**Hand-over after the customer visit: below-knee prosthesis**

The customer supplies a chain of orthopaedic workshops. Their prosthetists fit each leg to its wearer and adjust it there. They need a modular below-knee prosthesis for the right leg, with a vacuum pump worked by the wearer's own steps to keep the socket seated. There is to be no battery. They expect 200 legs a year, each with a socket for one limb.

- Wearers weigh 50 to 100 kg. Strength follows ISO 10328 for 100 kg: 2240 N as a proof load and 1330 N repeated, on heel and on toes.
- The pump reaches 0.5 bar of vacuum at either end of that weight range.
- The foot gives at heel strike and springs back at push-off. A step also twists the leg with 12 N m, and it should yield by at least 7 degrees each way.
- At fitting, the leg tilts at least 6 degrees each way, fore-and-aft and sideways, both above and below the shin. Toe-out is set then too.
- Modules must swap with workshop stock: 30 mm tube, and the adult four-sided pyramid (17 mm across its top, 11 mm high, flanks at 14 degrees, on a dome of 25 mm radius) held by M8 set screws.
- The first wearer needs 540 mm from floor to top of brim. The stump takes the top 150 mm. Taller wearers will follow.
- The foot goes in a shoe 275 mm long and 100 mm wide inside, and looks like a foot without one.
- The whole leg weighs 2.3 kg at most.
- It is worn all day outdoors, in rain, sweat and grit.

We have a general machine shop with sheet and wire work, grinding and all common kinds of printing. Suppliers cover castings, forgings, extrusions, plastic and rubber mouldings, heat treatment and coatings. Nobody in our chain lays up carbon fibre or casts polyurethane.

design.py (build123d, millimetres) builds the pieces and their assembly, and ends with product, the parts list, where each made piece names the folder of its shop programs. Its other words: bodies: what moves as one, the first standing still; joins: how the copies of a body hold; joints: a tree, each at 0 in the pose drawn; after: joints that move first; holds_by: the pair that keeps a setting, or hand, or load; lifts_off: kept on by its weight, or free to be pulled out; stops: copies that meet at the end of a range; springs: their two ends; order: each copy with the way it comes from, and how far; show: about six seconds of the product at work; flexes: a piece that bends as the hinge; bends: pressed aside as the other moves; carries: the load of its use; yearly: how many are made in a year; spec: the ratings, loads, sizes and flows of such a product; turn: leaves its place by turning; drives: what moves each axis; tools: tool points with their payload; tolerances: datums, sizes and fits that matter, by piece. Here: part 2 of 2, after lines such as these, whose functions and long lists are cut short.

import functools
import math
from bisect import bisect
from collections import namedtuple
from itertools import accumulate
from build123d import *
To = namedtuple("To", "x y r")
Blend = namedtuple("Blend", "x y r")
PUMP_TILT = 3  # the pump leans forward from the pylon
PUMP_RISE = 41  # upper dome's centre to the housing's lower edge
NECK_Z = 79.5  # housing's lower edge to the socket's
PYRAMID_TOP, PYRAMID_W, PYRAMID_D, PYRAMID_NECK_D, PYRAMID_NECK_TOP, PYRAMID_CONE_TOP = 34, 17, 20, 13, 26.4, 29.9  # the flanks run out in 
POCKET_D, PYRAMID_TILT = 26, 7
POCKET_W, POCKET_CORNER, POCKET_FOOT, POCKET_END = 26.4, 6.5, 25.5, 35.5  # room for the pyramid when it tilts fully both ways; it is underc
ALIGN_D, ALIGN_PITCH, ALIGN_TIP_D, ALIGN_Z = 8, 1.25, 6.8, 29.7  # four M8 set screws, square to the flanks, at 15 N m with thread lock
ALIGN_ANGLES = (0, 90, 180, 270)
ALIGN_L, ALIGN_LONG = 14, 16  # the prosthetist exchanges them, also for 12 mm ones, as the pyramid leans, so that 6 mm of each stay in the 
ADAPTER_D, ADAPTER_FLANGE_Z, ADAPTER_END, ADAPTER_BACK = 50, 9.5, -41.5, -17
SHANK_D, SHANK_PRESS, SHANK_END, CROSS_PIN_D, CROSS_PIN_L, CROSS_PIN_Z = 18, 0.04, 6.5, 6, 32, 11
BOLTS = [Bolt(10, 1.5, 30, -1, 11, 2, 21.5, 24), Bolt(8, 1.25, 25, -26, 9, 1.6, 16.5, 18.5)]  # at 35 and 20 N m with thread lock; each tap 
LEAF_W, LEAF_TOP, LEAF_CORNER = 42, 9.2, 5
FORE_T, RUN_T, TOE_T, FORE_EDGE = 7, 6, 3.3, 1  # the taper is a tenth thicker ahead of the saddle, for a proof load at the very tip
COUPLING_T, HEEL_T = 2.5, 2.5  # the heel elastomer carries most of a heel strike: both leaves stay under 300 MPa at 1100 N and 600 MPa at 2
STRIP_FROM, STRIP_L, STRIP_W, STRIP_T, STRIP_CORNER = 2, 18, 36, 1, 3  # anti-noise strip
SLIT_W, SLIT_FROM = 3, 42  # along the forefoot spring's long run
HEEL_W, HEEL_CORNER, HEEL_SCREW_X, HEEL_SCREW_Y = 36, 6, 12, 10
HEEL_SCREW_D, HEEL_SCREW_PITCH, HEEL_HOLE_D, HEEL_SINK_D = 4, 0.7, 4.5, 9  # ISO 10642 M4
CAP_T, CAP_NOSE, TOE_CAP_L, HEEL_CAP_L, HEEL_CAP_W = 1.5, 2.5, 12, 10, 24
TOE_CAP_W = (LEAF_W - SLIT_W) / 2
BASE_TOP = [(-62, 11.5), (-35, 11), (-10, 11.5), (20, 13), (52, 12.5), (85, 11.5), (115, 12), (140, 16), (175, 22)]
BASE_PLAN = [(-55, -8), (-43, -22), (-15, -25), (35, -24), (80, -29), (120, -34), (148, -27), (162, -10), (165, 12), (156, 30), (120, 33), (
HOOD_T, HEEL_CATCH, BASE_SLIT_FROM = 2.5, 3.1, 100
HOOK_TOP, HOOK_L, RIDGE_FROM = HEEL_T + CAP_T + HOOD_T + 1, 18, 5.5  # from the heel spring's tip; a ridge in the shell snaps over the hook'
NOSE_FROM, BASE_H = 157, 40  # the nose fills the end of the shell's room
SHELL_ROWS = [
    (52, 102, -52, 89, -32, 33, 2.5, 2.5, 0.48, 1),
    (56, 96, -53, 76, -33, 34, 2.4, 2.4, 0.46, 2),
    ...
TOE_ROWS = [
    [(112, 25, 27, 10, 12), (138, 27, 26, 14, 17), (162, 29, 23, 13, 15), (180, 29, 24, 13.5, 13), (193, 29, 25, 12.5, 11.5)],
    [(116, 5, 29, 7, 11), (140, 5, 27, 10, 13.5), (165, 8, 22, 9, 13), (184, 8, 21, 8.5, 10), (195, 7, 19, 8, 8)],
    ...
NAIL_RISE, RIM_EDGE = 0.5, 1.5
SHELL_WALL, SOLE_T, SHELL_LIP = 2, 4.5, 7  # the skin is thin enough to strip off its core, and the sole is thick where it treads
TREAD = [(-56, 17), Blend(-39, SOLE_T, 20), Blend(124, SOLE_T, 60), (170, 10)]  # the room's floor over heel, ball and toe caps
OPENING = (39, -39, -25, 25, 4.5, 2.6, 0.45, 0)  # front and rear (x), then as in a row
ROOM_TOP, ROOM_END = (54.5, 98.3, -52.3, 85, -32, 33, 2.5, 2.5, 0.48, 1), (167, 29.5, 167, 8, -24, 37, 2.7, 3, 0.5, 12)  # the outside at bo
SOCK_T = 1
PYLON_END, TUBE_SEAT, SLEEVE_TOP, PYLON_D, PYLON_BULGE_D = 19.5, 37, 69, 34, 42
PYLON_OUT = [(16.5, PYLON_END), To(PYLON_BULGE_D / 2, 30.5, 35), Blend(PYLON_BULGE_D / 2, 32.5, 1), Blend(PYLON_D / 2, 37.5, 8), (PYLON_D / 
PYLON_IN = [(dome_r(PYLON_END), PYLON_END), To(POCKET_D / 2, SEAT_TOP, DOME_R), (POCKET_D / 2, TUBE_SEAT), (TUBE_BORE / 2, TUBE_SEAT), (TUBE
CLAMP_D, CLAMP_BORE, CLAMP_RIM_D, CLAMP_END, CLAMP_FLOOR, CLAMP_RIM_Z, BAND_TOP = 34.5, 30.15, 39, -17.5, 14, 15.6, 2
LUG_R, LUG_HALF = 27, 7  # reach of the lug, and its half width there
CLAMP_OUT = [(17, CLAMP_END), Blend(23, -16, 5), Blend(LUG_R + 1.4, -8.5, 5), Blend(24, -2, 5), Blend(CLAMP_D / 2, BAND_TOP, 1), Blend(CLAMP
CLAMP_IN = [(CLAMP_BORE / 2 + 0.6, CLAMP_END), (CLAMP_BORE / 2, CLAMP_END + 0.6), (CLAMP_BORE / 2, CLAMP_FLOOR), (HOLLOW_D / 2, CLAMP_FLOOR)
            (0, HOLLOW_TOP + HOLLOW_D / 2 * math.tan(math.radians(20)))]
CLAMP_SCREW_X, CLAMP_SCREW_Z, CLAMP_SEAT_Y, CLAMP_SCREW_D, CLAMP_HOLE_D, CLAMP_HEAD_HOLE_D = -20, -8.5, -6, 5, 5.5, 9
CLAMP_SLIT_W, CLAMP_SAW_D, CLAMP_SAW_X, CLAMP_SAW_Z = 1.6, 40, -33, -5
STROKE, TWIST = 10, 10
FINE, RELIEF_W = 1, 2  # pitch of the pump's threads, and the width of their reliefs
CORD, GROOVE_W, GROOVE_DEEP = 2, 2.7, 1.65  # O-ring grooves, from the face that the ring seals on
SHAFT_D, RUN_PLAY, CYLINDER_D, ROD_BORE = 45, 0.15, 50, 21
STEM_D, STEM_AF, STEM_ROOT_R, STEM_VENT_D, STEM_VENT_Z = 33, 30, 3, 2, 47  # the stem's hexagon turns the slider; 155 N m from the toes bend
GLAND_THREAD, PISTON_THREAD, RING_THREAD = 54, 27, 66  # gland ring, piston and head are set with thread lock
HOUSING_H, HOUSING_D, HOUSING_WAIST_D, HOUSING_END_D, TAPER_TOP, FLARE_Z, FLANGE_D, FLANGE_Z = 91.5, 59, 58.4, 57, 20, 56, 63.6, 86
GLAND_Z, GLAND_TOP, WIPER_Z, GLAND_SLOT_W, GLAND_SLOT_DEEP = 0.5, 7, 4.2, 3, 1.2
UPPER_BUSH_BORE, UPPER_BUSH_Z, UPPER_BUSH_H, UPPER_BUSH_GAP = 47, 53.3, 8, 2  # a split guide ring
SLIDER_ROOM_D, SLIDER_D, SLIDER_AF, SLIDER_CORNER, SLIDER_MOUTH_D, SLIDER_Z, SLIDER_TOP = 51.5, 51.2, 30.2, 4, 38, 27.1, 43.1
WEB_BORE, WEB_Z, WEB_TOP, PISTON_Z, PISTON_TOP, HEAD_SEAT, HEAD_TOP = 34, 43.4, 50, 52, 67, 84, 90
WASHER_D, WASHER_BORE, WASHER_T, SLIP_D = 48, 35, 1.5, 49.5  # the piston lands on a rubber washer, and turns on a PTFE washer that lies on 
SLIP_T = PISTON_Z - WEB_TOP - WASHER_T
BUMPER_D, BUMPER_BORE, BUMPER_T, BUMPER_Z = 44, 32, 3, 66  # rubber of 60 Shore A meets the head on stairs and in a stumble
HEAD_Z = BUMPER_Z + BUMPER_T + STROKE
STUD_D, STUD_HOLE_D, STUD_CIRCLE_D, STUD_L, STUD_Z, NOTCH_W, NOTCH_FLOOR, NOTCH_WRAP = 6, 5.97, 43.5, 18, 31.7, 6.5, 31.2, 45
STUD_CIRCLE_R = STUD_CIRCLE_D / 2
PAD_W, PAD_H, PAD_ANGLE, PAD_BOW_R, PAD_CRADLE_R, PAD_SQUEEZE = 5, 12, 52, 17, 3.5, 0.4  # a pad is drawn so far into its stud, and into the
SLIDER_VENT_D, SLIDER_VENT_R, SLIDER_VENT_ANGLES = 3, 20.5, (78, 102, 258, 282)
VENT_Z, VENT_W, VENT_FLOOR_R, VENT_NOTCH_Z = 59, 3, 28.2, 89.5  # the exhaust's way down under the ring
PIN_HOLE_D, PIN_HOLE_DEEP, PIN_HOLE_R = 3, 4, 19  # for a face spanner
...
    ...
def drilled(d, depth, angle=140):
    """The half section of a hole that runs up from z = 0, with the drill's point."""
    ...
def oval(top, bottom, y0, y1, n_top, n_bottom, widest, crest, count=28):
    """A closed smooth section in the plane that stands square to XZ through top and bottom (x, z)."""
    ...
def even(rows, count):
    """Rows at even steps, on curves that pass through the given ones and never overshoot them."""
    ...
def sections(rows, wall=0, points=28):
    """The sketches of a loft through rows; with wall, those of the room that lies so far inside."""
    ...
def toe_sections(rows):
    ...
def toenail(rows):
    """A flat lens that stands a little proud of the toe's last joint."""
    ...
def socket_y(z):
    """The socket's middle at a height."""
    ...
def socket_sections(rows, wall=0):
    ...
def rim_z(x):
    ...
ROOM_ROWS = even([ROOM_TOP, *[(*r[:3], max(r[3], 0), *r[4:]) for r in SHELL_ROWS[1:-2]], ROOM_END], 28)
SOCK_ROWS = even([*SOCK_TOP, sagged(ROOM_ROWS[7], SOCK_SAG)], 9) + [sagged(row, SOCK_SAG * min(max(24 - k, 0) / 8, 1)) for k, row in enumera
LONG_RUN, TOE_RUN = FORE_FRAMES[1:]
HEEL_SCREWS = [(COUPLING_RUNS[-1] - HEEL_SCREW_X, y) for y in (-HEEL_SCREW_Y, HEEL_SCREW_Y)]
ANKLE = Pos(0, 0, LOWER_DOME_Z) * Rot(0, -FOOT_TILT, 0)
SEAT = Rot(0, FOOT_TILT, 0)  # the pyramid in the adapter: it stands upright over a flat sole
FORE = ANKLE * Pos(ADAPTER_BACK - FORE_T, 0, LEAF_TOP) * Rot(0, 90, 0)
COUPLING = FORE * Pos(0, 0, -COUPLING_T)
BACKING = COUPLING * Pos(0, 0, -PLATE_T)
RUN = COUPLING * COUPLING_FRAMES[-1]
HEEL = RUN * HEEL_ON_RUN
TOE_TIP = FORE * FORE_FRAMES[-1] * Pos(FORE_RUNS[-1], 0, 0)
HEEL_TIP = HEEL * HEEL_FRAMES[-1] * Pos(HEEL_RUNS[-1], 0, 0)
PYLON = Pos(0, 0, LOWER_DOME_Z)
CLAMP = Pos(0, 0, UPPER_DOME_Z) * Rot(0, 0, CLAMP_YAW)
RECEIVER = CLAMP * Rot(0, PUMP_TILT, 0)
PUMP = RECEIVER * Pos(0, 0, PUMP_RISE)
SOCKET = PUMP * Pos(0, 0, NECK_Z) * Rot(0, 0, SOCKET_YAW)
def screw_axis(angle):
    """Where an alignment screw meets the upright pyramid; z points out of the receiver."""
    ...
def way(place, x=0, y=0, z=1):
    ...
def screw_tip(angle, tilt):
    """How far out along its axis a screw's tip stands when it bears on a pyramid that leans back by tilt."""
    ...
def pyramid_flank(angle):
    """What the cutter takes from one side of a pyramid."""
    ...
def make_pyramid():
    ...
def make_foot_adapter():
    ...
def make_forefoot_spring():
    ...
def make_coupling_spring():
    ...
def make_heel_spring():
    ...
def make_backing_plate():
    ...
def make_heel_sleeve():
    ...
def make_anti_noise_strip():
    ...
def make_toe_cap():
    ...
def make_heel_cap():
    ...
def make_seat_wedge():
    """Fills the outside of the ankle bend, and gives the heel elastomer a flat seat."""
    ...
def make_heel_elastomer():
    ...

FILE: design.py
def heel_ridge(extra=0):
    """The ridge in the shell's heel, from the side: a ramp from above, and a flat underside."""
    x, z = RIDGE_FROM - extra, HOOK_TOP + SOCK_T - extra
    return outline([(x, z), (x + 2 * HOOK_L, z), (x + 2 * HOOK_L, z + 2 * HOOK_L), (x, z + 2 * HOOK_L)], Plane(HEEL_TIP * Rot(90, 0, 0)))


def tread(extra=0):
    """What the sole fills of the room, from the side."""
    return Pos(extra / 3, 0, extra) * outline([*TREAD, (TREAD[-1][0], -SOLE_T), (TREAD[0][0], -SOLE_T)])


@functools.cache
def sock_room():
    with BuildPart() as room:
        loft(sections(SOCK_ROWS, SHELL_WALL + SOCK_T))
        for side_view in (heel_ridge(SOCK_T), tread(SOCK_T)):
            extrude(side_view, 2 * LEAF_W, both=True, mode=Mode.SUBTRACT)
        split(bisect_by=Plane.YZ.offset(ROOM_END[0] - 2 * SOCK_T), keep=Keep.BOTTOM)
    return room.part


def make_base_spring():
    toe, heel = Plane(TOE_TIP * Rot(90, 0, 0)), Plane(HEEL_TIP * Rot(90, 0, 0))
    toe_top, heel_top, back = TOE_T + CAP_T, HEEL_T + CAP_T, CAP_NOSE + HOOD_T
    with BuildPart() as base:
        with BuildSketch(Plane.XZ):
            with BuildLine():
                Spline(*BASE_TOP)
                Polyline(BASE_TOP[-1], (BASE_TOP[-1][0], -1), (BASE_TOP[0][0], -1), BASE_TOP[0])
            make_face()
        extrude(amount=LEAF_W, both=True)
        extrude(outline([(-TOE_CAP_L - 6, -8), (back + 6, -8), Blend(back + 1, toe_top + HOOD_T, 4), Blend(-TOE_CAP_L + 2, toe_top + HOOD_T, 2)], toe), LEAF_W / 2 + HOOD_T, both=True)
        extrude(outline([(-HEEL_CAP_L - 8, -16), (HOOK_L, -10), (HOOK_L, HOOK_TOP), (CAP_NOSE, HOOK_TOP), (CAP_NOSE - HEEL_CATCH, heel_top + 1),
                         (CAP_NOSE - HEEL_CATCH, heel_top), (CAP_NOSE, heel_top), (CAP_NOSE, -CAP_T), (-HEEL_CAP_L, -CAP_T)], heel), HEEL_CAP_W / 2 + HOOD_T, both=True)
        extrude(outline([(NOSE_FROM, 0), (BASE_TOP[-1][0], 0), (BASE_TOP[-1][0], BASE_H), (NOSE_FROM, BASE_H)]), LEAF_W, both=True)
        for side in (-1, 1):
            extrude(outline([(-HEEL_CAP_L, -CAP_T - 1), (back, -CAP_T - 1), (back, heel_top), (0.3, heel_top), (0.3, -0.3), (-HEEL_CAP_L, -0.3)], heel.offset(side * (HEEL_CAP_W / 2 + HOOD_T / 2 + 0.1))), HOOD_T / 2 - 0.1, both=True)
        extrude(outline([(-3 * TOE_CAP_L, -CAP_T), (CAP_NOSE, -CAP_T), (CAP_NOSE, toe_top), (-3 * TOE_CAP_L, toe_top)], toe), LEAF_W / 2 + 0.4, both=True, mode=Mode.SUBTRACT)
        with BuildSketch(Plane.XY.offset(-1)):
            with BuildLine():
                Spline(*BASE_PLAN, periodic=True)
            make_face()
            SlotCenterPoint((2 * BASE_SLIT_FROM, 0), (BASE_SLIT_FROM, 0), SLIT_W, mode=Mode.SUBTRACT)
        extrude(amount=BASE_H, mode=Mode.INTERSECT)
        add(sock_room(), mode=Mode.INTERSECT)
    return base.part


def make_foot_sock():
    with BuildPart() as sock:
        loft(sections(SOCK_ROWS, SHELL_WALL))
        for side_view in (heel_ridge(), tread()):
            extrude(side_view, 2 * LEAF_W, both=True, mode=Mode.SUBTRACT)
        add(sock_room(), mode=Mode.SUBTRACT)
        with BuildSketch(Plane(FORE * Pos(LEAF_TOP - ADAPTER_END - 3, 0, (FORE_T - COUPLING_T) / 2) * Rot(0, 90, 0))):
            RectangleRounded(FORE_T + COUPLING_T + 0.6, LEAF_W + 0.6, 0.5)
        extrude(amount=15, mode=Mode.SUBTRACT)
    return sock.part


@functools.cache
def foot_form():
    """The outside of the foot: heel, instep and five toes with their nails."""
    with BuildPart() as form:
        loft(sections(even(SHELL_ROWS, 30)))
        fillet(form.faces().sort_by(Axis.Z)[-1].edges(), RIM_EDGE)
        for rows in TOE_ROWS:
            loft(toe_sections(rows))
        for rows in TOE_ROWS:
            add(toenail(rows))
        split(bisect_by=Plane.XY)
    return form.part


@functools.cache
def foot_core(rise=SHELL_LIP):
    """The room in the shell, with its opening carried up by rise above the rim."""
    front, rear, *shape = OPENING
    with BuildPart() as core:
        loft(sections(ROOM_ROWS, SHELL_WALL))
        for side_view in (heel_ridge(), tread()):
            extrude(side_view, 2 * LEAF_W, both=True, mode=Mode.SUBTRACT)
        extrude(oval((front, rim_z(front) - 2 * SHELL_LIP), (rear, rim_z(rear) - 2 * SHELL_LIP), *shape), 2 * SHELL_LIP + rise, dir=(0, 0, 1))
    return core.part


def make_foot_shell():
    with BuildPart() as shell:
        add(foot_form())
        add(foot_core(), mode=Mode.SUBTRACT)
    return shell.part


# ---- Pylon
def make_pylon_receiver():
    with BuildPart() as receiver:
        revolve(half_section(PYLON_OUT, PYLON_IN), Axis.Z)
        with BuildSketch(Plane.XY.offset(POCKET_FOOT)):
            RectangleRounded(POCKET_W, POCKET_W, POCKET_CORNER)
        extrude(amount=POCKET_END - POCKET_FOOT, mode=Mode.SUBTRACT)
        with Locations(*[screw_axis(angle) for angle in ALIGN_ANGLES]):
            Cylinder(ALIGN_D / 2, PYLON_BULGE_D / 2, align=(Align.CENTER, Align.CENTER, Align.MIN), mode=Mode.SUBTRACT)
    return receiver.part


def make_pylon_tube():
    with BuildPart() as tube:
        revolve(half_section(TUBE_OUT, TUBE_IN), Axis.Z)
    return tube.part


def clamp_band(extra=0):
    """The collar and its lug from above."""
    r, corner = CLAMP_D / 2 + extra, (-LUG_R - 1, LUG_HALF)
    angle = math.degrees(math.atan2(corner[1], corner[0]) - math.acos(r / math.hypot(*corner)))
    return [corner, (corner[0], -corner[1]), polar(r, -angle), To(r, 0, r), To(*polar(r, angle), r)]


def make_tube_clamp():
    across = Plane((CLAMP_SCREW_X, CLAMP_SEAT_Y, CLAMP_SCREW_Z), z_dir=(0, -1, 0))
    with BuildPart() as clamp:
        revolve(half_section(CLAMP_OUT, CLAMP_IN), Axis.Z)
        with BuildSketch(Plane.XY.offset(CLAMP_END)):
            Circle(LUG_R + 3)
            add(outline(clamp_band(), Plane.XY), mode=Mode.SUBTRACT)
        extrude(amount=BAND_TOP + 2 - CLAMP_END, mode=Mode.SUBTRACT)
        for angle in ALIGN_ANGLES:
            extrude(pyramid_flank(angle), PYRAMID_D, both=True, mode=Mode.SUBTRACT)
        for d, depth in ((CLAMP_HEAD_HOLE_D, CLAMP_D / 2), (CLAMP_HOLE_D, CLAMP_SEAT_Y), (CLAMP_SCREW_D, -CLAMP_D)):
            with BuildSketch(across):
                Circle(d / 2)
            extrude(amount=depth, mode=Mode.SUBTRACT)
        with BuildSketch(Plane.XZ):
            SlotCenterPoint((CLAMP_SAW_X, CLAMP_END - CLAMP_SAW_D / 2), (CLAMP_SAW_X, CLAMP_SAW_Z), CLAMP_SAW_D)
        extrude(amount=CLAMP_SLIT_W / 2, both=True, mode=Mode.SUBTRACT)
    return clamp.part


# ---- Pump
def make_pump_shaft():
    flat = [(STEM_AF / 2, PISTON_Z), Blend(STEM_AF / 2, SHOULDER_Z, STEM_ROOT_R), (SHAFT_D / 2, SHOULDER_Z), (SHAFT_D / 2, PISTON_Z)]
    with BuildPart() as shaft:
        revolve(half_section(SHAFT_OUT, SHAFT_IN), Axis.Z)
        with BuildSketch(Plane.XY.offset(POCKET_FOOT - PUMP_RISE)):
            RectangleRounded(POCKET_W, POCKET_W, POCKET_CORNER)
        extrude(amount=POCKET_END - POCKET_FOOT, mode=Mode.SUBTRACT)
        with Locations(*[Pos(0, 0, -PUMP_RISE) * screw_axis(angle) for angle in ALIGN_ANGLES]):
            Cylinder(ALIGN_D / 2, SHAFT_D / 2, align=(Align.CENTER, Align.CENTER, Align.MIN), mode=Mode.SUBTRACT)
        for angle in range(30, 360, 60):
            extrude(outline(flat, Plane.XZ.rotated((0, 0, angle))), STEM_D / 2, both=True, mode=Mode.SUBTRACT)
        with BuildSketch(Plane.XZ):
            with Locations((0, STEM_VENT_Z)):
                Circle(STEM_VENT_D / 2)
        extrude(amount=STEM_D, both=True, mode=Mode.SUBTRACT)
    return shaft.part


STUDS = [polar(STUD_CIRCLE_R, angle) for angle in (0, 180, 90, 270)]


def make_pump_housing():
    with BuildPart() as housing:
        revolve(half_section(HOUSING_OUT, HOUSING_IN), Axis.Z)
        with BuildSketch(Plane.XY.offset(WEB_Z)):
            with Locations(*STUDS):
                Circle(STUD_HOLE_D / 2)
        extrude(amount=WEB_TOP - WEB_Z, mode=Mode.SUBTRACT)
        # The exhaust runs through a notch in the flange and down a groove under the ring, into the open
        with BuildSketch(Plane((0, VENT_FLOOR_R, 0), x_dir=(0, 0, 1), z_dir=(0, 1, 0))):
            SlotCenterPoint((HOUSING_H, 0), (VENT_Z, 0), VENT_W)
        extrude(amount=FLANGE_D / 2 - VENT_FLOOR_R, mode=Mode.SUBTRACT)
        with Locations((0, VENT_FLOOR_R, VENT_NOTCH_Z)):
            Box(VENT_W, 4 * VENT_W, HOUSING_H - VENT_NOTCH_Z, align=(Align.CENTER, Align.CENTER, Align.MIN), mode=Mode.SUBTRACT)
    return housing.part


def make_gland_ring():
    with BuildPart() as gland:
        revolve(half_section(GLAND_OUT, GLAND_IN), Axis.Z)
        with Locations((0, 0, GLAND_Z)):
            Box(2 * GLAND_THREAD, GLAND_SLOT_W, 2 * GLAND_SLOT_DEEP, mode=Mode.SUBTRACT)
    return gland.part


def make_lower_bush():
    with BuildPart() as bush:
        revolve(half_section(LOWER_BUSH_OUT, LOWER_BUSH_IN), Axis.Z)
    return bush.part


def make_upper_bush():
    with BuildPart() as bush:
        revolve(half_section(UPPER_BUSH_OUT, UPPER_BUSH_IN), Axis.Z)
        with Locations((0, CYLINDER_D / 2, UPPER_BUSH_Z)):  # the gap lies to the side, where the load is least
            Box(UPPER_BUSH_GAP, CYLINDER_D / 2, 2 * UPPER_BUSH_H, mode=Mode.SUBTRACT)
    return bush.part


def notch(middle, half):
    """A slot along the studs' circle, half degrees to each side. It is open to the rim, and its ends reach a little round the pads."""
    r, end = STUD_CIRCLE_R, NOTCH_W / 2
    lip = lambda way, out: tuple(Vector(polar(r + out, middle + way * half)) + Vector(polar(end, middle + way * (half + 90 - NOTCH_WRAP))))[:2]
    return [lip(1, NOTCH_W), lip(1, 0), To(*polar(r - end, middle + half), end), To(*polar(r - end, middle - half), end - r), To(*lip(-1, 0), end), lip(-1, NOTCH_W)]


PAD_NOTCH, STOP_NOTCH = (angle + math.degrees((d - NOTCH_W) / 2 / STUD_CIRCLE_R) for angle, d in ((PAD_ANGLE, PAD_W - 2 * PAD_SQUEEZE), (TWIST, STUD_D)))
NOTCHES = [(0, PAD_NOTCH), (180, PAD_NOTCH), (90, STOP_NOTCH), (270, STOP_NOTCH)]


def make_twist_slider():
    with BuildPart() as slider:
        revolve(half_section(SLIDER_OUT, SLIDER_IN), Axis.Z)
        with BuildSketch(Plane.XY.offset(SLIDER_Z)) as hexagon:
            RegularPolygon(SLIDER_AF / 2, 6, major_radius=False)
            fillet(hexagon.vertices(), SLIDER_CORNER)
        extrude(amount=SLIDER_TOP - SLIDER_Z, mode=Mode.SUBTRACT)
        for middle, half in NOTCHES:
            extrude(outline([*notch(middle, half), polar(SLIDER_D, middle)], Plane.XY.offset(NOTCH_FLOOR)), SLIDER_TOP - NOTCH_FLOOR, dir=(0, 0, 1), mode=Mode.SUBTRACT)
        with Locations(*[(*polar(SLIDER_VENT_R, angle), NOTCH_FLOOR) for angle in SLIDER_VENT_ANGLES]):
            Hole(SLIDER_VENT_D / 2, NOTCH_FLOOR - SLIDER_Z)
    return slider.part


def pad_outline():
    """A pad from above, clockwise: hollow against the stud, bowed out to the housing's wall, and round in the notch's end."""
    inner, outer = STUD_CIRCLE_R - PAD_W / 2, STUD_CIRCLE_R + PAD_W / 2
    y = STUD_D / 2 - PAD_SQUEEZE - PAD_CRADLE_R + math.sqrt(PAD_CRADLE_R ** 2 - PAD_W ** 2 / 4)
    return [To(inner, y, PAD_CRADLE_R), To(*polar(inner, PAD_ANGLE), PAD_BOW_R - PAD_W), To(*polar(outer, PAD_ANGLE), -PAD_W / 2), To(outer, y, -PAD_BOW_R)]


def make_twist_pad():
    with BuildPart() as pad:
        extrude(outline(pad_outline(), Plane.XY), PAD_H, dir=(0, 0, 1))
    return pad.part


def flat_ring(d, bore):
    with BuildSketch() as face:
        Circle(d / 2)
        Circle(bore / 2, mode=Mode.SUBTRACT)
    return face.sketch


def make_stop_washer():
    with BuildPart() as washer:
        extrude(flat_ring(WASHER_D, WASHER_BORE), WASHER_T)
    return washer.part


def make_slip_washer():
    with BuildPart() as washer:
        extrude(flat_ring(SLIP_D, WASHER_BORE), SLIP_T)
    return washer.part


def make_bumper():
    with BuildPart() as bumper:
        extrude(flat_ring(BUMPER_D, BUMPER_BORE), BUMPER_T)
    return bumper.part


def pin_hole(y, top):
    """A hole for the face spanner, as a half section and its axis."""
    return outline(drilled(PIN_HOLE_D, PIN_HOLE_DEEP, 118), Plane((0, y, top), x_dir=(1, 0, 0), z_dir=(0, 1, 0))), Axis((0, y, 0), (0, 0, 1))


def make_piston():
    with BuildPart() as piston:
        revolve(half_section(PISTON_OUT, PISTON_IN), Axis.Z)
        for y in (-PIN_HOLE_R, PIN_HOLE_R):
            revolve(*pin_hole(y, BUMPER_Z), mode=Mode.SUBTRACT)
    return piston.part


def make_valve_head():
    with BuildPart() as head:
        revolve(half_section(HEAD_OUT, HEAD_IN), Axis.Z)
        with Locations((EXHAUST_R, 0, HEAD_TOP)):
            CounterBoreHole(PORT_D / 2, VALVE_D / 2, HEAD_TOP - VALVE_FLOOR, HEAD_TOP - HEAD_Z)
        # The intake opens into the chamber at the plunger's root, opposite the exhaust
        with BuildSketch(Plane.YZ):
            with Locations((0, INTAKE_Z)):
                Circle(INTAKE_D / 2)
        extrude(amount=-ROD_BORE, mode=Mode.SUBTRACT)
        for y in (-PIN_HOLE_R, PIN_HOLE_R):
            revolve(*pin_hole(y, HEAD_TOP), mode=Mode.SUBTRACT)
    return head.part


def make_check_valve():
    """A duckbill in its sleeve, drawn open; it passes air toward +z."""
    with BuildPart() as valve:
        revolve(outline([*ring((VALVE_D + VALVE_PRESS) / 2, 0, VALVE_L, 0.3), (2.4, VALVE_L), (2.4, 1), (2, 1), (1.2, VALVE_L - 1), (0.8, VALVE_L - 1), (PORT_D / 2, 1), (PORT_D / 2, 0)]), Axis.Z)
    return valve.part


def make_filter():
    with BuildPart() as disc:
        Cylinder(FILTER_D / 2, FILTER_T, align=(Align.CENTER, Align.CENTER, Align.MIN))
    return disc.part


def make_inlet_gasket():
    with BuildPart() as gasket:
        extrude(flat_ring(GASKET_D, GASKET_BORE), GASKET_T)
    return gasket.part


def make_spring_rod():
    with BuildPart() as rod:
        Cylinder(ROD_D / 2, ROD_L, align=(Align.CENTER, Align.CENTER, Align.MIN))
    return rod.part


def make_preload_adjuster():
    with BuildPart() as adjuster:
        revolve(half_section(ADJUSTER_OUT), Axis.Z)
        revolve(outline(drilled(HEX_AF, HEX_HOLE_DEEP)), Axis.Z, mode=Mode.SUBTRACT)
        with BuildSketch():
            RegularPolygon(HEX_AF / 2 + 0.03, 6, major_radius=False)
        extrude(amount=HEX_DEEP, mode=Mode.SUBTRACT)
    return adjuster.part

def make_threaded_ring():
    with BuildPart() as nut:
        revolve(half_section(RING_OUT, RING_IN), Axis.Z)
        with Locations(*[(*polar(LOCK_R, angle), RING_Z) for angle in LOCK_ANGLES]):
            for d, top in ((LOCK_NOTCH_D, RING_FLANGE_Z), (LOCK_D, RING_FLANGE_TOP)):
                Cylinder(d / 2, top - RING_Z, align=(Align.CENTER, Align.CENTER, Align.MIN), mode=Mode.SUBTRACT)
        for angle in WRENCH_ANGLES:
            mouth, inward = (*polar(RING_D / 2, angle), WRENCH_Z), (*polar(-1, angle), 0)
            revolve(outline(drilled(WRENCH_HOLE_D, WRENCH_HOLE_DEEP, 118), Plane(mouth, x_dir=(0, 0, 1), z_dir=Vector(0, 0, 1).cross(Vector(inward)))), Axis(mouth, inward), mode=Mode.SUBTRACT)
    return nut.part


# ---- Socket
def make_socket_plate():
    with BuildPart() as plate:
        revolve(half_section(SOCKET_PLATE_OUT, SOCKET_PLATE_IN), Axis.Z)
        with Locations((-PEG_R, 0, SOCKET_PLATE_H), (PEG_R, 0, SOCKET_PLATE_H)):
            Hole(PEG_D / 2, PEG_H)
    return plate.part


def make_plate_nut():
    with BuildPart() as nut:
        revolve(half_section(NUT_OUT, NUT_IN), Axis.Z)
        with Locations((0, -NUT_HOLE_R, NUT_TOP), (0, NUT_HOLE_R, NUT_TOP)):
            Hole(PIN_HOLE_D / 2, NUT_TOP - NUT_Z)
    return nut.part


def nut_well(r, z):
    """The well over the nut, from the height z up; a boss of the inner socket fills it."""
    top = SOCKET_ROWS[5][0]
    return outline([(0, z), (r, z), (r, NUT_TOP + 1), (r + (top - NUT_TOP - 1) * math.tan(math.radians(NUT_DRAFT)), top), (0, top)])


def above_brim():
    """What is trimmed off the socket: the cut stands square to the wall all round."""
    line = BRIM + [(360 - angle, z) for angle, z in BRIM[-2:0:-1]]
    run = [0, *accumulate(math.dist(a, b) for a, b in zip(line, line[1:] + [(360, line[0][1])]))]
    inner, outer = (Edge.make_spline([(BRIM_X - polar(r, angle)[0], socket_y(z) + polar(r, angle)[1], z) for angle, z in line], periodic=True, parameters=run) for r in (25, 110))
    return Solid.extrude(Face.make_surface_from_curves(inner, outer), (0, 0, 120))


def brim_face(socket):
    return max(socket.faces(), key=lambda face: face.bounding_box().min.Z)


LIMB_ROWS = SOCKET_BOWL + [(z, rear + SOCKET_WALL, front - SOCKET_WALL, half - SOCKET_WALL, n) for z, rear, front, half, n in SOCKET_ROWS[5:]]
PADDED_ROWS = [(z, rear + LIP_PAD * (z == LIP_Z), *rest) for z, rear, *rest in LIMB_ROWS]


def make_socket():
    r, hole, key = SOCKET_PLATE_R + PLATE_GAP, STUB_THREAD / 2 + PLATE_GAP, BOND_GROOVES[0]
    with BuildPart() as socket:
        loft(socket_sections(SOCKET_ROWS))
        revolve(outline([(0, 0), *NECK, (0, NECK[-1][1])]), Axis.Z)
        fillet(socket.edges(Select.NEW), NECK_BLEND)
        add(above_brim(), mode=Mode.SUBTRACT)
        loft(socket_sections(LIMB_ROWS), mode=Mode.SUBTRACT)
        revolve(half_section([(r, 0), (r, key), (r + BOND_GROOVE_DEEP, key + BOND_GROOVE_W / 2), (r, key + BOND_GROOVE_W), (r, SOCKET_PLATE_H - 3), (r - 3, SOCKET_PLATE_H),
                              (hole + 1, SOCKET_PLATE_H), (hole, SOCKET_PLATE_H + 1), (hole, NUT_Z)]), Axis.Z, mode=Mode.SUBTRACT)
        revolve(nut_well(NUT_D / 2 + PLATE_GAP, NUT_Z), Axis.Z, mode=Mode.SUBTRACT)
        with Locations((-PEG_R, 0, SOCKET_PLATE_H), (PEG_R, 0, SOCKET_PLATE_H)):
            Cylinder(PEG_D / 2 - BOND_GAP, PEG_H - BOND_GAP, align=(Align.CENTER, Align.CENTER, Align.MAX))
        fillet(brim_face(socket).edges(), BRIM_EDGE)
    return socket.part


def make_inner_socket():
    with BuildPart() as inner:
        loft(socket_sections(LIMB_ROWS, BOND_GAP))
        revolve(nut_well(NUT_D / 2 + PLATE_GAP - BOND_GAP, NUT_TOP + BOND_GAP), Axis.Z)
        loft(socket_sections(PADDED_ROWS, BOND_GAP + INNER_WALL), mode=Mode.SUBTRACT)
        add(above_brim(), mode=Mode.SUBTRACT)
        Hole(AIR_PORT_D / 2, SOCKET_BOWL[-1][0])
        fillet(brim_face(inner).edges(), INNER_EDGE)
    return inner.part


# ---- Standard parts
def make_set_screw(d, length, key, tip_d):
    """ISO 4026"""
    with BuildPart() as screw:
        revolve(half_section([(tip_d / 2, -length), (d / 2, (d - tip_d) / 2 - length), (d / 2, -0.4), (d / 2 - 0.4, 0)]), Axis.Z)
        with BuildSketch():
            RegularPolygon(key / 2, 6, major_radius=False)
        extrude(amount=-0.39 * length, mode=Mode.SUBTRACT)
    return screw.part


def make_hexagon_bolt(d, length, flats, head):
    """ISO 4017"""
    with BuildPart() as bolt:
        with BuildSketch():
            RegularPolygon(flats / 2, 6, major_radius=False)
        extrude(amount=head)
        revolve(half_section([(flats / 2 + 2, 0), (flats / 2 + 2, head - 1.2), (flats / 2, head)]), Axis.Z, mode=Mode.INTERSECT)
        revolve(half_section([(d / 2 - 0.6, -length), (d / 2, 0.6 - length), (d / 2, 0)]), Axis.Z)
    return bolt.part


def make_washer(bore, d, t):
    """ISO 7089"""
    with BuildPart() as washer:
        revolve(outline([(bore / 2, 0), (d / 2, 0), (d / 2, t), (bore / 2, t)]), Axis.Z)
    return washer.part


def make_clamp_screw():
    """ISO 4762 M5 x 16"""
    with BuildPart() as screw:
        revolve(half_section([(1.9, -16), (2.5, -15.4), (2.5, 0), (4.25, 0), (4.25, 4.5), (3.85, 5)]), Axis.Z)
        with BuildSketch(Plane.XY.offset(5)):
            RegularPolygon(2, 6, major_radius=False)
        extrude(amount=-2.75, mode=Mode.SUBTRACT)
    return screw.part


def make_heel_screw():
    """ISO 10642 M4 x 8"""
    with BuildPart() as screw:
        revolve(half_section([(1.6, -8), (2, -7.6), (2, -2.5), (HEEL_SINK_D / 2, 0)]), Axis.Z)
        with BuildSketch():
            RegularPolygon(1.25, 6, major_radius=False)
        extrude(amount=-1.76, mode=Mode.SUBTRACT)
    return screw.part


def make_dowel(d, length):
    """ISO 2338"""
    with BuildPart() as dowel:
        revolve(half_section(ring(d / 2, 0, length, d / 10)), Axis.Z)
    return dowel.part


def make_o_ring(bore, cord=CORD):
    with BuildPart() as seal:
        Torus((bore + cord) / 2, cord / 2)
    return seal.part


# The pump has four long screws
Screw = namedtuple("Screw", "copy receiver angle tilt length")
SCREWS = [*[Screw(f"Alignment screw-{k + 1}", PYLON, angle, 0, ALIGN_L) for k, angle in enumerate(ALIGN_ANGLES)],
          *[Screw(f"Long alignment screw-{k + 1}", RECEIVER, angle, PUMP_TILT, ALIGN_LONG) for k, angle in enumerate(ALIGN_ANGLES)]]


def screw_place(s):
    return s.receiver * screw_axis(s.angle) * Pos(0, 0, screw_tip(s.angle, s.tilt) + s.length)


def bolt_seat(bolt):
    return BACKING * Pos(LEAF_TOP - bolt.z, 0, 0) * Rot(180, 0, 0)


def in_pump(z, x=0, y=0):
    return PUMP * Pos(x, y, z)


if __name__ == "__main__":
    toe_cap, sleeve, heel_screw, pad, valve = make_toe_cap(), make_heel_sleeve(), make_heel_screw(), make_twist_pad(), make_check_valve()
    screw, long_screw = (make_set_screw(ALIGN_D, length, 4, ALIGN_TIP_D) for length in (ALIGN_L, ALIGN_LONG))
    lock_screw, stud, big_seal = make_set_screw(LOCK_D, LOCK_L, 2, 3.1), make_dowel(STUD_D, STUD_L), make_o_ring(CYLINDER_D - 2 * CORD)
    assembly = Compound(children=[
        Location() * make_foot_shell(),  # Foot shell-1
        Location() * make_foot_sock(),  # Foot sock-1
        Location() * make_base_spring(),  # Base spring-1
        *[TOE_TIP * Pos(0, side * (SLIT_W + TOE_CAP_W) / 2, 0) * toe_cap for side in (-1, 1)],  # Toe cap
        HEEL_TIP * make_heel_cap(),  # Heel cap-1
        HEEL * make_heel_spring(),  # Heel spring-1
        *[RUN * Pos(x, y, -HEEL_T) * sleeve for x, y in HEEL_SCREWS],  # Heel sleeve
        *[RUN * Pos(x, y, COUPLING_T) * heel_screw for x, y in HEEL_SCREWS],  # Heel screw
        RUN * make_heel_elastomer(),  # Heel elastomer-1
        RUN * make_seat_wedge(),  # Seat wedge-1
        RUN * Pos(STRIP_FROM + STRIP_L / 2, 0, COUPLING_T) * make_anti_noise_strip(),  # Anti-noise strip-1
        COUPLING * make_coupling_spring(),  # Coupling spring-1
        FORE * make_forefoot_spring(),  # Forefoot spring-1
        BACKING * make_backing_plate(),  # Backing plate-1
        bolt_seat(BOLTS[0]) * make_washer(10.5, 20, BOLTS[0].washer),  # Upper washer-1
        bolt_seat(BOLTS[1]) * make_washer(8.4, 16, BOLTS[1].washer),  # Lower washer-1
        bolt_seat(BOLTS[0]) * Pos(0, 0, BOLTS[0].washer) * make_hexagon_bolt(BOLTS[0].d, BOLTS[0].length, 16, 6.4),  # Upper bolt-1
        bolt_seat(BOLTS[1]) * Pos(0, 0, BOLTS[1].washer) * make_hexagon_bolt(BOLTS[1].d, BOLTS[1].length, 13, 5.3),  # Lower bolt-1
        ANKLE * make_foot_adapter(),  # Foot adapter-1
        ANKLE * SEAT * make_pyramid(),  # Pyramid-1
        ANKLE * SEAT * Pos(0, CROSS_PIN_L / 2, CROSS_PIN_Z) * Rot(90, 0, 0) * make_dowel(CROSS_PIN_D, CROSS_PIN_L),  # Cross pin-1
        PYLON * make_pylon_receiver(),  # Pylon receiver-1
        PYLON * Pos(0, 0, TUBE_SEAT) * make_pylon_tube(),  # Pylon tube-1
        *[screw_place(s) * screw for s in SCREWS if s.length == ALIGN_L],  # Alignment screw
        *[screw_place(s) * long_screw for s in SCREWS if s.length == ALIGN_LONG],  # Long alignment screw
        CLAMP * make_tube_clamp(),  # Tube clamp-1
        CLAMP * Pos(CLAMP_SCREW_X, CLAMP_SEAT_Y, CLAMP_SCREW_Z) * Rot(90, 0, 0) * make_clamp_screw(),  # Clamp screw-1
        PUMP * make_pump_shaft(),  # Pump shaft-1
        in_pump(PILOT_TOP + RELIEF_W / 2) * make_o_ring(STEM_SEAL_BORE, STEM_CORD),  # Stem O-ring-1
        in_pump(ADJUSTER_Z) * make_preload_adjuster(),  # Preload adjuster-1
        in_pump(ADJUSTER_Z + ADJUSTER_L - ROD_PRELOAD / 2) * make_spring_rod(),  # Spring rod-1
        PUMP * make_piston(),  # Piston-1
        PUMP * make_upper_bush(),  # Upper bush-1
        in_pump(BUMPER_Z) * make_bumper(),  # Bumper-1
        *[in_pump(z) * big_seal for z in (PISTON_SEAL_Z, HEAD_SEAL_Z)],  # O-ring
        PUMP * make_twist_slider(),  # Twist slider-1
        *[in_pump(NOTCH_FLOOR + PAD_H * flipped) * Rot(0, 0, turn) * Rot(180 * flipped, 0, 0) * pad for turn in (0, 180) for flipped in (0, 1)],  # Twist pad
        PUMP * make_pump_housing(),  # Pump housing-1
        *[in_pump(STUD_Z, x, y) * stud for x, y in STUDS],  # Housing stud
        PUMP * make_lower_bush(),  # Lower bush-1
        PUMP * make_gland_ring(),  # Gland ring-1
        in_pump(WIPER_Z) * make_o_ring(SHAFT_D),  # Wiper O-ring-1
        in_pump(WEB_TOP) * make_stop_washer(),  # Stop washer-1
        in_pump(WEB_TOP + WASHER_T) * make_slip_washer(),  # Slip washer-1
        PUMP * make_valve_head(),  # Valve head-1
        in_pump(PLUNGER_SEAL_Z) * make_o_ring(ROD_BORE - 2 * CORD),  # Plunger O-ring-1
        in_pump(VALVE_Z + VALVE_L) * Rot(180, 0, 0) * valve,  # Check valve-1
        in_pump(VALVE_Z, EXHAUST_R) * valve,  # Check valve-2
        in_pump(GASKET_Z - FILTER_T) * make_filter(),  # Filter-1
        in_pump(GASKET_Z) * make_inlet_gasket(),  # Inlet gasket-1
        PUMP * make_threaded_ring(),  # Threaded ring-1
        *[in_pump(NECK_Z - LOCK_L, *polar(LOCK_R, angle)) * Rot(180, 0, 0) * lock_screw for angle in LOCK_ANGLES],  # Ring set screw
        SOCKET * make_socket_plate(),  # Socket plate-1
        SOCKET * make_plate_nut(),  # Plate nut-1
        SOCKET * make_socket(),  # Socket-1
        SOCKET * make_inner_socket(),  # Inner socket-1
    ])

ALUMINIUM, HARD_ALUMINIUM, STAINLESS, SPRING_STRIP, ACETAL = "aluminium 6061-T6", "aluminium 7075-T6", "stainless steel 420", "stainless spring steel 301", "acetal (POM)"
BLACK = "#2c2b2e anodised aluminium"
SCREW_OUT = [math.ceil(360 * (screw_tip(0, -PYRAMID_TILT) + 0.8 - screw_tip(s.angle, s.tilt)) / ALIGN_PITCH / 90) * 90 for s in SCREWS]
HEEL_STRIKE, TOE_OFF, FLEX_AT = -4, 6, 20  # how far the leaves let the shank lean, and about which place on the long run
WEARER_KG = 100
PADS, HOUSING_STUDS = ([f"{name}-{k}" for k in (1, 2, 3, 4)] for name in ("Twist pad", "Housing stud"))
SCREW_JOINTS = [f"{level} {side} screw" for level in ("lower", "upper") for side in ("front", "inner", "rear", "outer")]


def made(name, material, finish, threads=(), **more):
    return {name: {"folder": name.lower().replace(" ", "_").replace("-", "_"), "material": material, "finish": finish, **({"threads": list(threads)} if threads else {}), **more}}


def thread(male, d, z0, z1, pitch=FINE):
    return {"male": male, "d": d, "pitch": pitch, "from": [0, 0, z0], "to": [0, 0, z1]}


def at(place, x=0, y=0, z=0):
    return [round(v, 3) for v in (place * Pos(x, y, z)).position]


def along(place, x=0, y=0, z=1):
    return [round(v, 5) for v in way(place, x, y, z)]


def put(copies, direction=None, travel=30):
    return {"put": [copies] if isinstance(copies, str) else copies, **({"from": direction, "travel": travel} if direction else {})}


UP, DOWN, BEHIND = along(PUMP), along(PUMP, z=-1), along(ANKLE, -1, 0, 0)

STEP = [{"move": {"foot flexure": HEEL_STRIKE, "pump stroke": 6, "pump twist": -8}, "seconds": 0.4},
        {"move": {"foot flexure": 0, "pump stroke": STROKE, "pump twist": 0}, "seconds": 0.35},
        {"move": {"foot flexure": TOE_OFF, "pump stroke": 7, "pump twist": TWIST}, "seconds": 0.4},
        {"move": {"foot flexure": 0, "pump stroke": 0, "pump twist": 0}, "seconds": 0.4}]

# Nothing is electric, and no axis has a drive: the wearer's weight moves foot and pump, and hexagon keys and a pin wrench set the rest.
# The one circuit is air: socket port, gasket, filter, intake valve, chamber, exhaust valve, groove under the ring.
# The liner and the sleeve that shut the socket's top are worn on the limb and are left out
product = {
    "name": "Modular below-knee leg prosthesis with a step-driven vacuum pump",
    "yearly": 200,
    "pieces": {
        **made("Foot shell", "rubber EPDM", "#c9955f plastic"),
        "Foot sock": {"bought": "knitted polyethylene-fibre foot sock, size 26", "material": "fabric", "finish": "black fabric", "grams": 15},
        **made("Base spring", "PA12", "dark grey plastic"),
        **made("Toe cap", "rubber NR", "black rubber"),
        **made("Heel cap", "rubber NR", "black rubber"),
        **made("Heel spring", SPRING_STRIP, "stainless steel"),
        **made("Heel sleeve", "stainless steel 303", "stainless steel"),
        "Heel screw": {"bought": "ISO10642 M4x8", "finish": "stainless steel"},
        **made("Heel elastomer", "rubber NR", "#8a8d90 rubber"),
        **made("Seat wedge", "rubber NR", "black rubber"),
        **made("Anti-noise strip", "rubber NR", "black rubber"),
        **made("Coupling spring", SPRING_STRIP, "#2c2b2e paint"),
        **made("Forefoot spring", "alloy steel 42CrMo4", "#2c2b2e paint"),
        **made("Backing plate", HARD_ALUMINIUM, BLACK),
        "Upper washer": {"bought": "ISO7089 M10", "finish": "stainless steel"},
        "Lower washer": {"bought": "ISO7089 M8", "finish": "stainless steel"},
        "Upper bolt": {"bought": "ISO4017 M10x30", "finish": "stainless steel"},
        "Lower bolt": {"bought": "ISO4017 M8x25", "finish": "stainless steel"},
        **made("Foot adapter", HARD_ALUMINIUM, BLACK),
        **made("Pyramid", STAINLESS, "stainless steel"),
        "Cross pin": {"bought": "ISO2338 6x32", "finish": "stainless steel"},
        **made("Pylon receiver", STAINLESS, "polished stainless steel"),
        **made("Pylon tube", HARD_ALUMINIUM, "aluminium"),
        "Alignment screw": {"bought": "ISO4026 M8x14", "finish": "stainless steel"},
        "Long alignment screw": {"bought": "ISO4026 M8x16", "finish": "stainless steel"},
        **made("Tube clamp", STAINLESS, "polished stainless steel"),
        "Clamp screw": {"bought": "ISO4762 M5x16", "finish": "zinc steel"},
        **made("Pump shaft", HARD_ALUMINIUM, BLACK, [thread(True, PISTON_THREAD, STEM_TOP, PILOT_TOP + RELIEF_W), thread(False, ADJUSTER_THREAD, POCKET_TOP, ADJUSTER_STOP - ADJUSTER_RELIEF_W, ADJUSTER_PITCH)]),
        "Stem O-ring": {"bought": "ORING 25x1.5", "material": "rubber NBR"},
        **made("Preload adjuster", "stainless steel 303", "stainless steel", [thread(True, ADJUSTER_THREAD, 0, ADJUSTER_L, ADJUSTER_PITCH)]),
        **made("Spring rod", "TPU", "red plastic"),
        **made("Piston", ALUMINIUM, "aluminium", [thread(False, PISTON_THREAD, STEM_SEAL_TOP, BUMPER_Z)]),
        **made("Upper bush", "PTFE", "brown plastic", flexible=True),
        **made("Bumper", "rubber NBR", "black rubber"),
        "O-ring": {"bought": "ORING 46x2", "material": "rubber NBR"},
        **made("Twist slider", ACETAL, "white plastic"),
        **made("Twist pad", "rubber NBR", "black rubber"),
        **made("Pump housing", ALUMINIUM, "#757172 anodised aluminium", [thread(False, GLAND_THREAD, 0, GLAND_TOP + 1 - RELIEF_W), thread(False, GLAND_THREAD, HOUSING_H, HEAD_SEAT + RELIEF_W)]),
        "Housing stud": {"bought": "ISO2338 6x18", "finish": "stainless steel"},
        **made("Lower bush", "PTFE", "brown plastic"),
        **made("Gland ring", ALUMINIUM, BLACK, [thread(True, GLAND_THREAD, GLAND_Z, GLAND_TOP)]),
        "Wiper O-ring": {"bought": "ORING 45x2", "material": "rubber NBR"},
        **made("Stop washer", "rubber NBR", "black rubber"),
        **made("Slip washer", "PTFE", "white plastic"),
        "Plunger O-ring": {"bought": "ORING 17x2", "material": "rubber NBR"},
        **made("Valve head", ALUMINIUM, "aluminium", [thread(True, GLAND_THREAD, HEAD_SEAT, HEAD_TOP)]),
        "Check valve": {"bought": "cartridge check valve for a 6 mm bore, silicone duckbill in a press-in sleeve, opens at 10 hPa", "material": "acetal (POM)", "finish": "orange plastic", "grams": 0.2},
        **made("Filter", "felt", "white felt"),
        **made("Inlet gasket", "rubber NBR", "black rubber"),
        **made("Threaded ring", HARD_ALUMINIUM, BLACK, [thread(True, RING_THREAD, FLANGE_Z, RING_FLANGE_TOP + RELIEF_W)]),
        "Ring set screw": {"bought": "ISO4026 M4x6", "finish": "stainless steel"},
        **made("Socket plate", ALUMINIUM, "aluminium", [thread(False, RING_THREAD, 0, PLATE_THREAD_TOP), thread(True, STUB_THREAD, NUT_TOP, NUT_Z - 2)]),
        **made("Plate nut", HARD_ALUMINIUM, "aluminium", [thread(False, STUB_THREAD, NUT_Z, NUT_TOP)]),
        **made("Socket", "PA12", "#2f2e30 paint"),
        **made("Inner socket", "PA12", "#8f8c88 plastic"),
    },
    "bodies": {
        "foot": ["Foot shell-1"],
        "ankle": ["Foot adapter-1", "Pyramid-1", "Cross pin-1", "Backing plate-1", "Upper washer-1", "Lower washer-1", "Upper bolt-1", "Lower bolt-1", "Forefoot spring-1", "Coupling spring-1", "Anti-noise strip-1",
                  "Seat wedge-1", "Heel elastomer-1", "Heel spring-1", "Heel sleeve-1", "Heel sleeve-2", "Heel screw-1", "Heel screw-2"],
        "pylon": ["Pylon receiver-1", "Pylon tube-1"],
        "clamp": ["Tube clamp-1", "Clamp screw-1"],
        "shaft": ["Pump shaft-1", "Stem O-ring-1", "Piston-1", "Upper bush-1", "Bumper-1", "O-ring-1", "Spring rod-1"],
        "adjuster": ["Preload adjuster-1"],
        "slider": ["Twist slider-1", *PADS],
        "housing": ["Pump housing-1", *HOUSING_STUDS, "Lower bush-1", "Gland ring-1", "Wiper O-ring-1", "Stop washer-1", "Slip washer-1", "Valve head-1", "O-ring-2", "Plunger O-ring-1",
                    "Check valve-1", "Check valve-2", "Filter-1", "Inlet gasket-1"],
        "socket": ["Socket-1", "Inner socket-1", "Socket plate-1", "Plate nut-1", "Threaded ring-1", "Ring set screw-1", "Ring set screw-2"],
        **{name: [s.copy] for name, s in zip(SCREW_JOINTS, SCREWS)},
    },
    "joins": [
        ["Toe cap-1", "Forefoot spring-1", "glue"], ["Toe cap-2", "Forefoot spring-1", "glue"],
        ["Toe cap-1", "Base spring-1", "glue"], ["Toe cap-2", "Base spring-1", "glue"], ["Heel cap-1", "Base spring-1", "glue"],
        ["Heel sleeve-1", "Heel spring-1", "glue"], ["Heel sleeve-2", "Heel spring-1", "glue"],
        ["Seat wedge-1", "Coupling spring-1", "glue"], ["Heel elastomer-1", "Seat wedge-1", "glue"], ["Anti-noise strip-1", "Coupling spring-1", "glue"],
        ["Pyramid-1", "Foot adapter-1", "press"], ["Cross pin-1", "Foot adapter-1", "press"], ["Pylon tube-1", "Pylon receiver-1", "glue"],
        *[[stud, "Pump housing-1", "press"] for stud in HOUSING_STUDS], ["Lower bush-1", "Pump housing-1", "press"], ["Stop washer-1", "Pump housing-1", "glue"], ["Bumper-1", "Piston-1", "glue"],
        ["Check valve-1", "Valve head-1", "press"], ["Check valve-2", "Valve head-1", "press"],
        ["Socket plate-1", "Socket-1", "glue"], ["Inner socket-1", "Socket-1", "glue"],
    ],
    "joints": [
        # The foot has no pivot: leaves, base spring and shell all bend, and the slit lets it roll a little
        {"name": "foot flexure", "type": "hinge", "on": "foot", "moves": "ankle", "at": at(FORE * LONG_RUN, FLEX_AT), "axis": [0, 1, 0], "range": [HEEL_STRIKE, TOE_OFF], "flexes": "Forefoot spring-1"},
        # A pyramid turns and lifts off only while its screws are out; run in, they square it and draw it onto its dome
        {"name": "lower pyramid", "type": "ball", "on": "ankle", "moves": "pylon", "at": at(PYLON), "axis": [0, 0, 1],
         "range": {"tilt": [-PYRAMID_TILT, PYRAMID_TILT], "lean": [-PYRAMID_TILT, PYRAMID_TILT], "turn": [-3, 3]},
         "after": dict(zip(SCREW_JOINTS[:4], SCREW_OUT[:4])), "lifts_off": True, "holds_by": ["Alignment screw-1", "Pyramid-1"]},
        # It turns with its screw slackened; the height is set by cutting the tube, which stands on the clamp's floor
        {"name": "tube clamp", "type": "hinge", "on": "pylon", "moves": "clamp", "at": at(CLAMP), "axis": [0, 0, 1], "holds_by": ["Tube clamp-1", "Pylon tube-1"]},
        {"name": "upper pyramid", "type": "ball", "on": "clamp", "moves": "shaft", "at": at(CLAMP), "axis": UP,
         "range": {"tilt": [-PYRAMID_TILT - PUMP_TILT, PYRAMID_TILT - PUMP_TILT], "lean": [-PYRAMID_TILT, PYRAMID_TILT], "turn": [-3, 3]},
         "after": dict(zip(SCREW_JOINTS[4:], SCREW_OUT[4:])), "lifts_off": True, "holds_by": ["Long alignment screw-3", "Tube clamp-1"]},
        # Set from below with the pump off its pyramid; the rod's load holds it, and four turns out is a rule of use with no stop
        {"name": "preload", "type": "screw", "on": "shaft", "moves": "adjuster", "at": at(PUMP), "axis": UP, "pitch": ADJUSTER_PITCH, "range": [360 * (TURNS_OUT - ADJUSTER_TURNS), 360 * TURNS_OUT]},
        {"name": "pump stroke", "type": "slide", "on": "shaft", "moves": "slider", "at": at(PUMP), "axis": DOWN, "range": [0, STROKE]},
        {"name": "pump twist", "type": "hinge", "on": "slider", "moves": "housing", "at": at(PUMP), "axis": UP, "range": [-TWIST, TWIST]},
        # It turns once the ring and its set screws are slackened; they are counted with the socket
        {"name": "toe-out", "type": "hinge", "on": "housing", "moves": "socket", "at": at(SOCKET), "axis": UP, "holds_by": ["Threaded ring-1", "Pump housing-1"]},
        # A screw's range is its way out from the flank; it also follows the flank in when the pyramid leans away, and comes right out
        *[{"name": name, "type": "screw", "on": "pylon" if s.receiver is PYLON else "shaft", "moves": name, "at": at(screw_place(s)), "axis": along(screw_place(s)), "pitch": ALIGN_PITCH,
           "range": [0, out]} for name, s, out in zip(SCREW_JOINTS, SCREWS, SCREW_OUT)],
    ],
    "drives": [],
    "tools": [{"on": "Socket-1", "at": at(SOCKET, BRIM_X, 0, SOCKET_BOWL[0][0]), "payload_kg": WEARER_KG}],
    "stops": [
        {"joint": "pump stroke", "at": 0, "between": ["Piston-1", "Slip washer-1"]},
        {"joint": "pump stroke", "at": STROKE, "between": ["Bumper-1", "Valve head-1"]},
        {"joint": "pump twist", "at": -TWIST, "between": ["Housing stud-3", "Twist slider-1"]},
        {"joint": "pump twist", "at": TWIST, "between": ["Housing stud-3", "Twist slider-1"]},
        {"joint": "preload", "at": 360 * TURNS_OUT, "between": ["Preload adjuster-1", "Pump shaft-1"]},
    ],
    "springs": [{"copy": "Spring rod-1", "from": ["adjuster", at(PUMP, z=ADJUSTER_Z + ADJUSTER_L)], "to": ["housing", at(PUMP, z=PLUNGER_END)]},
                {"copy": "Forefoot spring-1", "from": ["ankle", at(FORE, LEAF_TOP - BOLTS[0].z)], "to": ["foot", at(TOE_TIP)]},
                {"copy": "Heel spring-1", "from": ["ankle", at(HEEL, HEEL_SCREW_X)], "to": ["foot", at(HEEL_TIP)]}],
    "bends": [*[[pad, HOUSING_STUDS[k // 2]] for k, pad in enumerate(PADS)], ["Foot sock-1", "Coupling spring-1"]],
    "order": [
        put("Foot adapter-1"), put("Pyramid-1", along(ANKLE * SEAT)), put("Cross pin-1", [0, 1, 0], 45),
        {"group": "forefoot", "steps": [put("Forefoot spring-1"), put(["Toe cap-1", "Toe cap-2"], along(TOE_TIP, 1, 0, 0))]},
        put("@forefoot", BEHIND, 40),
        {"group": "heel", "steps": [
            put("Coupling spring-1"), put("Anti-noise strip-1", along(RUN), 10), put("Seat wedge-1", along(RUN, z=-1)), put("Heel elastomer-1", along(RUN, z=-1)),
            {"group": "heel leaf", "steps": [put("Heel spring-1"), put(["Heel sleeve-1", "Heel sleeve-2"], along(RUN, z=-1), 10), put("Heel cap-1", along(HEEL_TIP, 1, 0, 0), 15)]},
            put("@heel leaf", along(RUN, z=-1), 40), put(["Heel screw-1", "Heel screw-2"], along(RUN), 20)]},
        put("@heel", along(ANKLE, -1, 0, -0.3), 60),
        put("Backing plate-1", BEHIND), put(["Upper washer-1", "Lower washer-1"], BEHIND), put(["Upper bolt-1", "Lower bolt-1"], BEHIND, 40),
        {"put": ["Base spring-1"], "turn": {"at": at(TOE_TIP), "axis": [0, 1, 0], "angle": -3}, "from": [1, 0, 0.03], "travel": 40},
        put("Foot sock-1", [0, 0, -1], 110), put("Foot shell-1", [0, 0, -1], 110),
        {"group": "pylon", "steps": [put("Pylon receiver-1"), put("Pylon tube-1", [0, 0, 1], 40)]},
        put("@pylon", [0, 0, 1]),
        *[put(s.copy, along(screw_place(s)), 20) for s in SCREWS[:4]],
        put("Tube clamp-1", [0, 0, 1], 40), put("Clamp screw-1", along(CLAMP, 0, -1, 0), 25),
        {"group": "pump", "steps": [
            put("Pump housing-1"), put(HOUSING_STUDS, UP, 65),
            {"group": "slider", "steps": [put("Twist slider-1"), put(PADS, UP, 20)]},
            put("@slider", DOWN, 50), put("Lower bush-1", DOWN),
            {"group": "gland", "steps": [put("Gland ring-1"), put("Wiper O-ring-1", UP, 10)]},
            put("@gland", DOWN, 10), put("Pump shaft-1", DOWN, 70), put("Stop washer-1", UP, 45), put("Slip washer-1", UP, 45), put("Stem O-ring-1", UP, 40),
            {"group": "piston", "steps": [put("Piston-1"), put("Upper bush-1", DOWN, 12), put("O-ring-1", UP, 10)]},
            put("@piston", UP, 45), put("Bumper-1", UP, 30),
            {"group": "head", "steps": [put("Valve head-1"), put(["O-ring-2", "Plunger O-ring-1"], DOWN, 25), put(["Check valve-1", "Check valve-2"], UP, 15)]},
            put("@head", UP, 35), put("Spring rod-1", DOWN, 95), put("Preload adjuster-1", DOWN, 35), put("Filter-1", UP, 10), put("Inlet gasket-1", UP, 10),
            {"group": "socket", "steps": [put("Socket-1"), put("Socket plate-1", DOWN, 30), put("Plate nut-1", UP, 170), put("Inner socket-1", along(SOCKET * Rot(ADDUCTION, 0, 0)), 180)]},
            put("@socket", UP, 20), put("Threaded ring-1", DOWN, 115), put(["Ring set screw-1", "Ring set screw-2"], DOWN, 25)]},
        put("@pump", UP),
        *[put(s.copy, along(screw_place(s)), 20) for s in SCREWS[4:]],
    ],
    "show": [
        *STEP, *STEP,
        {"move": dict(zip(SCREW_JOINTS, SCREW_OUT)), "seconds": 0.4},
        {"move": {"lower pyramid.tilt": -6, "upper pyramid.tilt": 3}, "seconds": 0.5},
        {"move": {"lower pyramid.tilt": -3, "upper pyramid.tilt": -3, "lower pyramid.lean": 4, "upper pyramid.lean": -4}, "seconds": 0.5},
        {"move": {"lower pyramid.tilt": 0, "upper pyramid.tilt": 0, "lower pyramid.lean": 0, "upper pyramid.lean": 0}, "seconds": 0.4},
        {"move": {**dict.fromkeys(SCREW_JOINTS, 0), "tube clamp": -30, "preload": -720}, "seconds": 0.5},
        {"move": {"toe-out": 30}, "seconds": 0.4},
        {"move": {"tube clamp": 0, "toe-out": 0, "preload": 0}, "seconds": 0.5},
    ],
    "tolerances": {"together": [["Foot adapter", "Pyramid"]]},
    "carries": [{"on": ["Socket-1"], "newtons": 10 * WEARER_KG}],
    "spec": {"grams": 2300, "size": [260, None, 540], "use": "worn, outdoor",
             "loads": [{"joint": "pump twist", "newton_metres": 12}],
             "flows": [{"of": "air", "bar": 0.5, "in": at(SOCKET, z=SOCKET_PLATE_H + 4), "out": at(PUMP, y=VENT_FLOOR_R + 0.6, z=RING_Z + 1), "bore": 1}]},
}
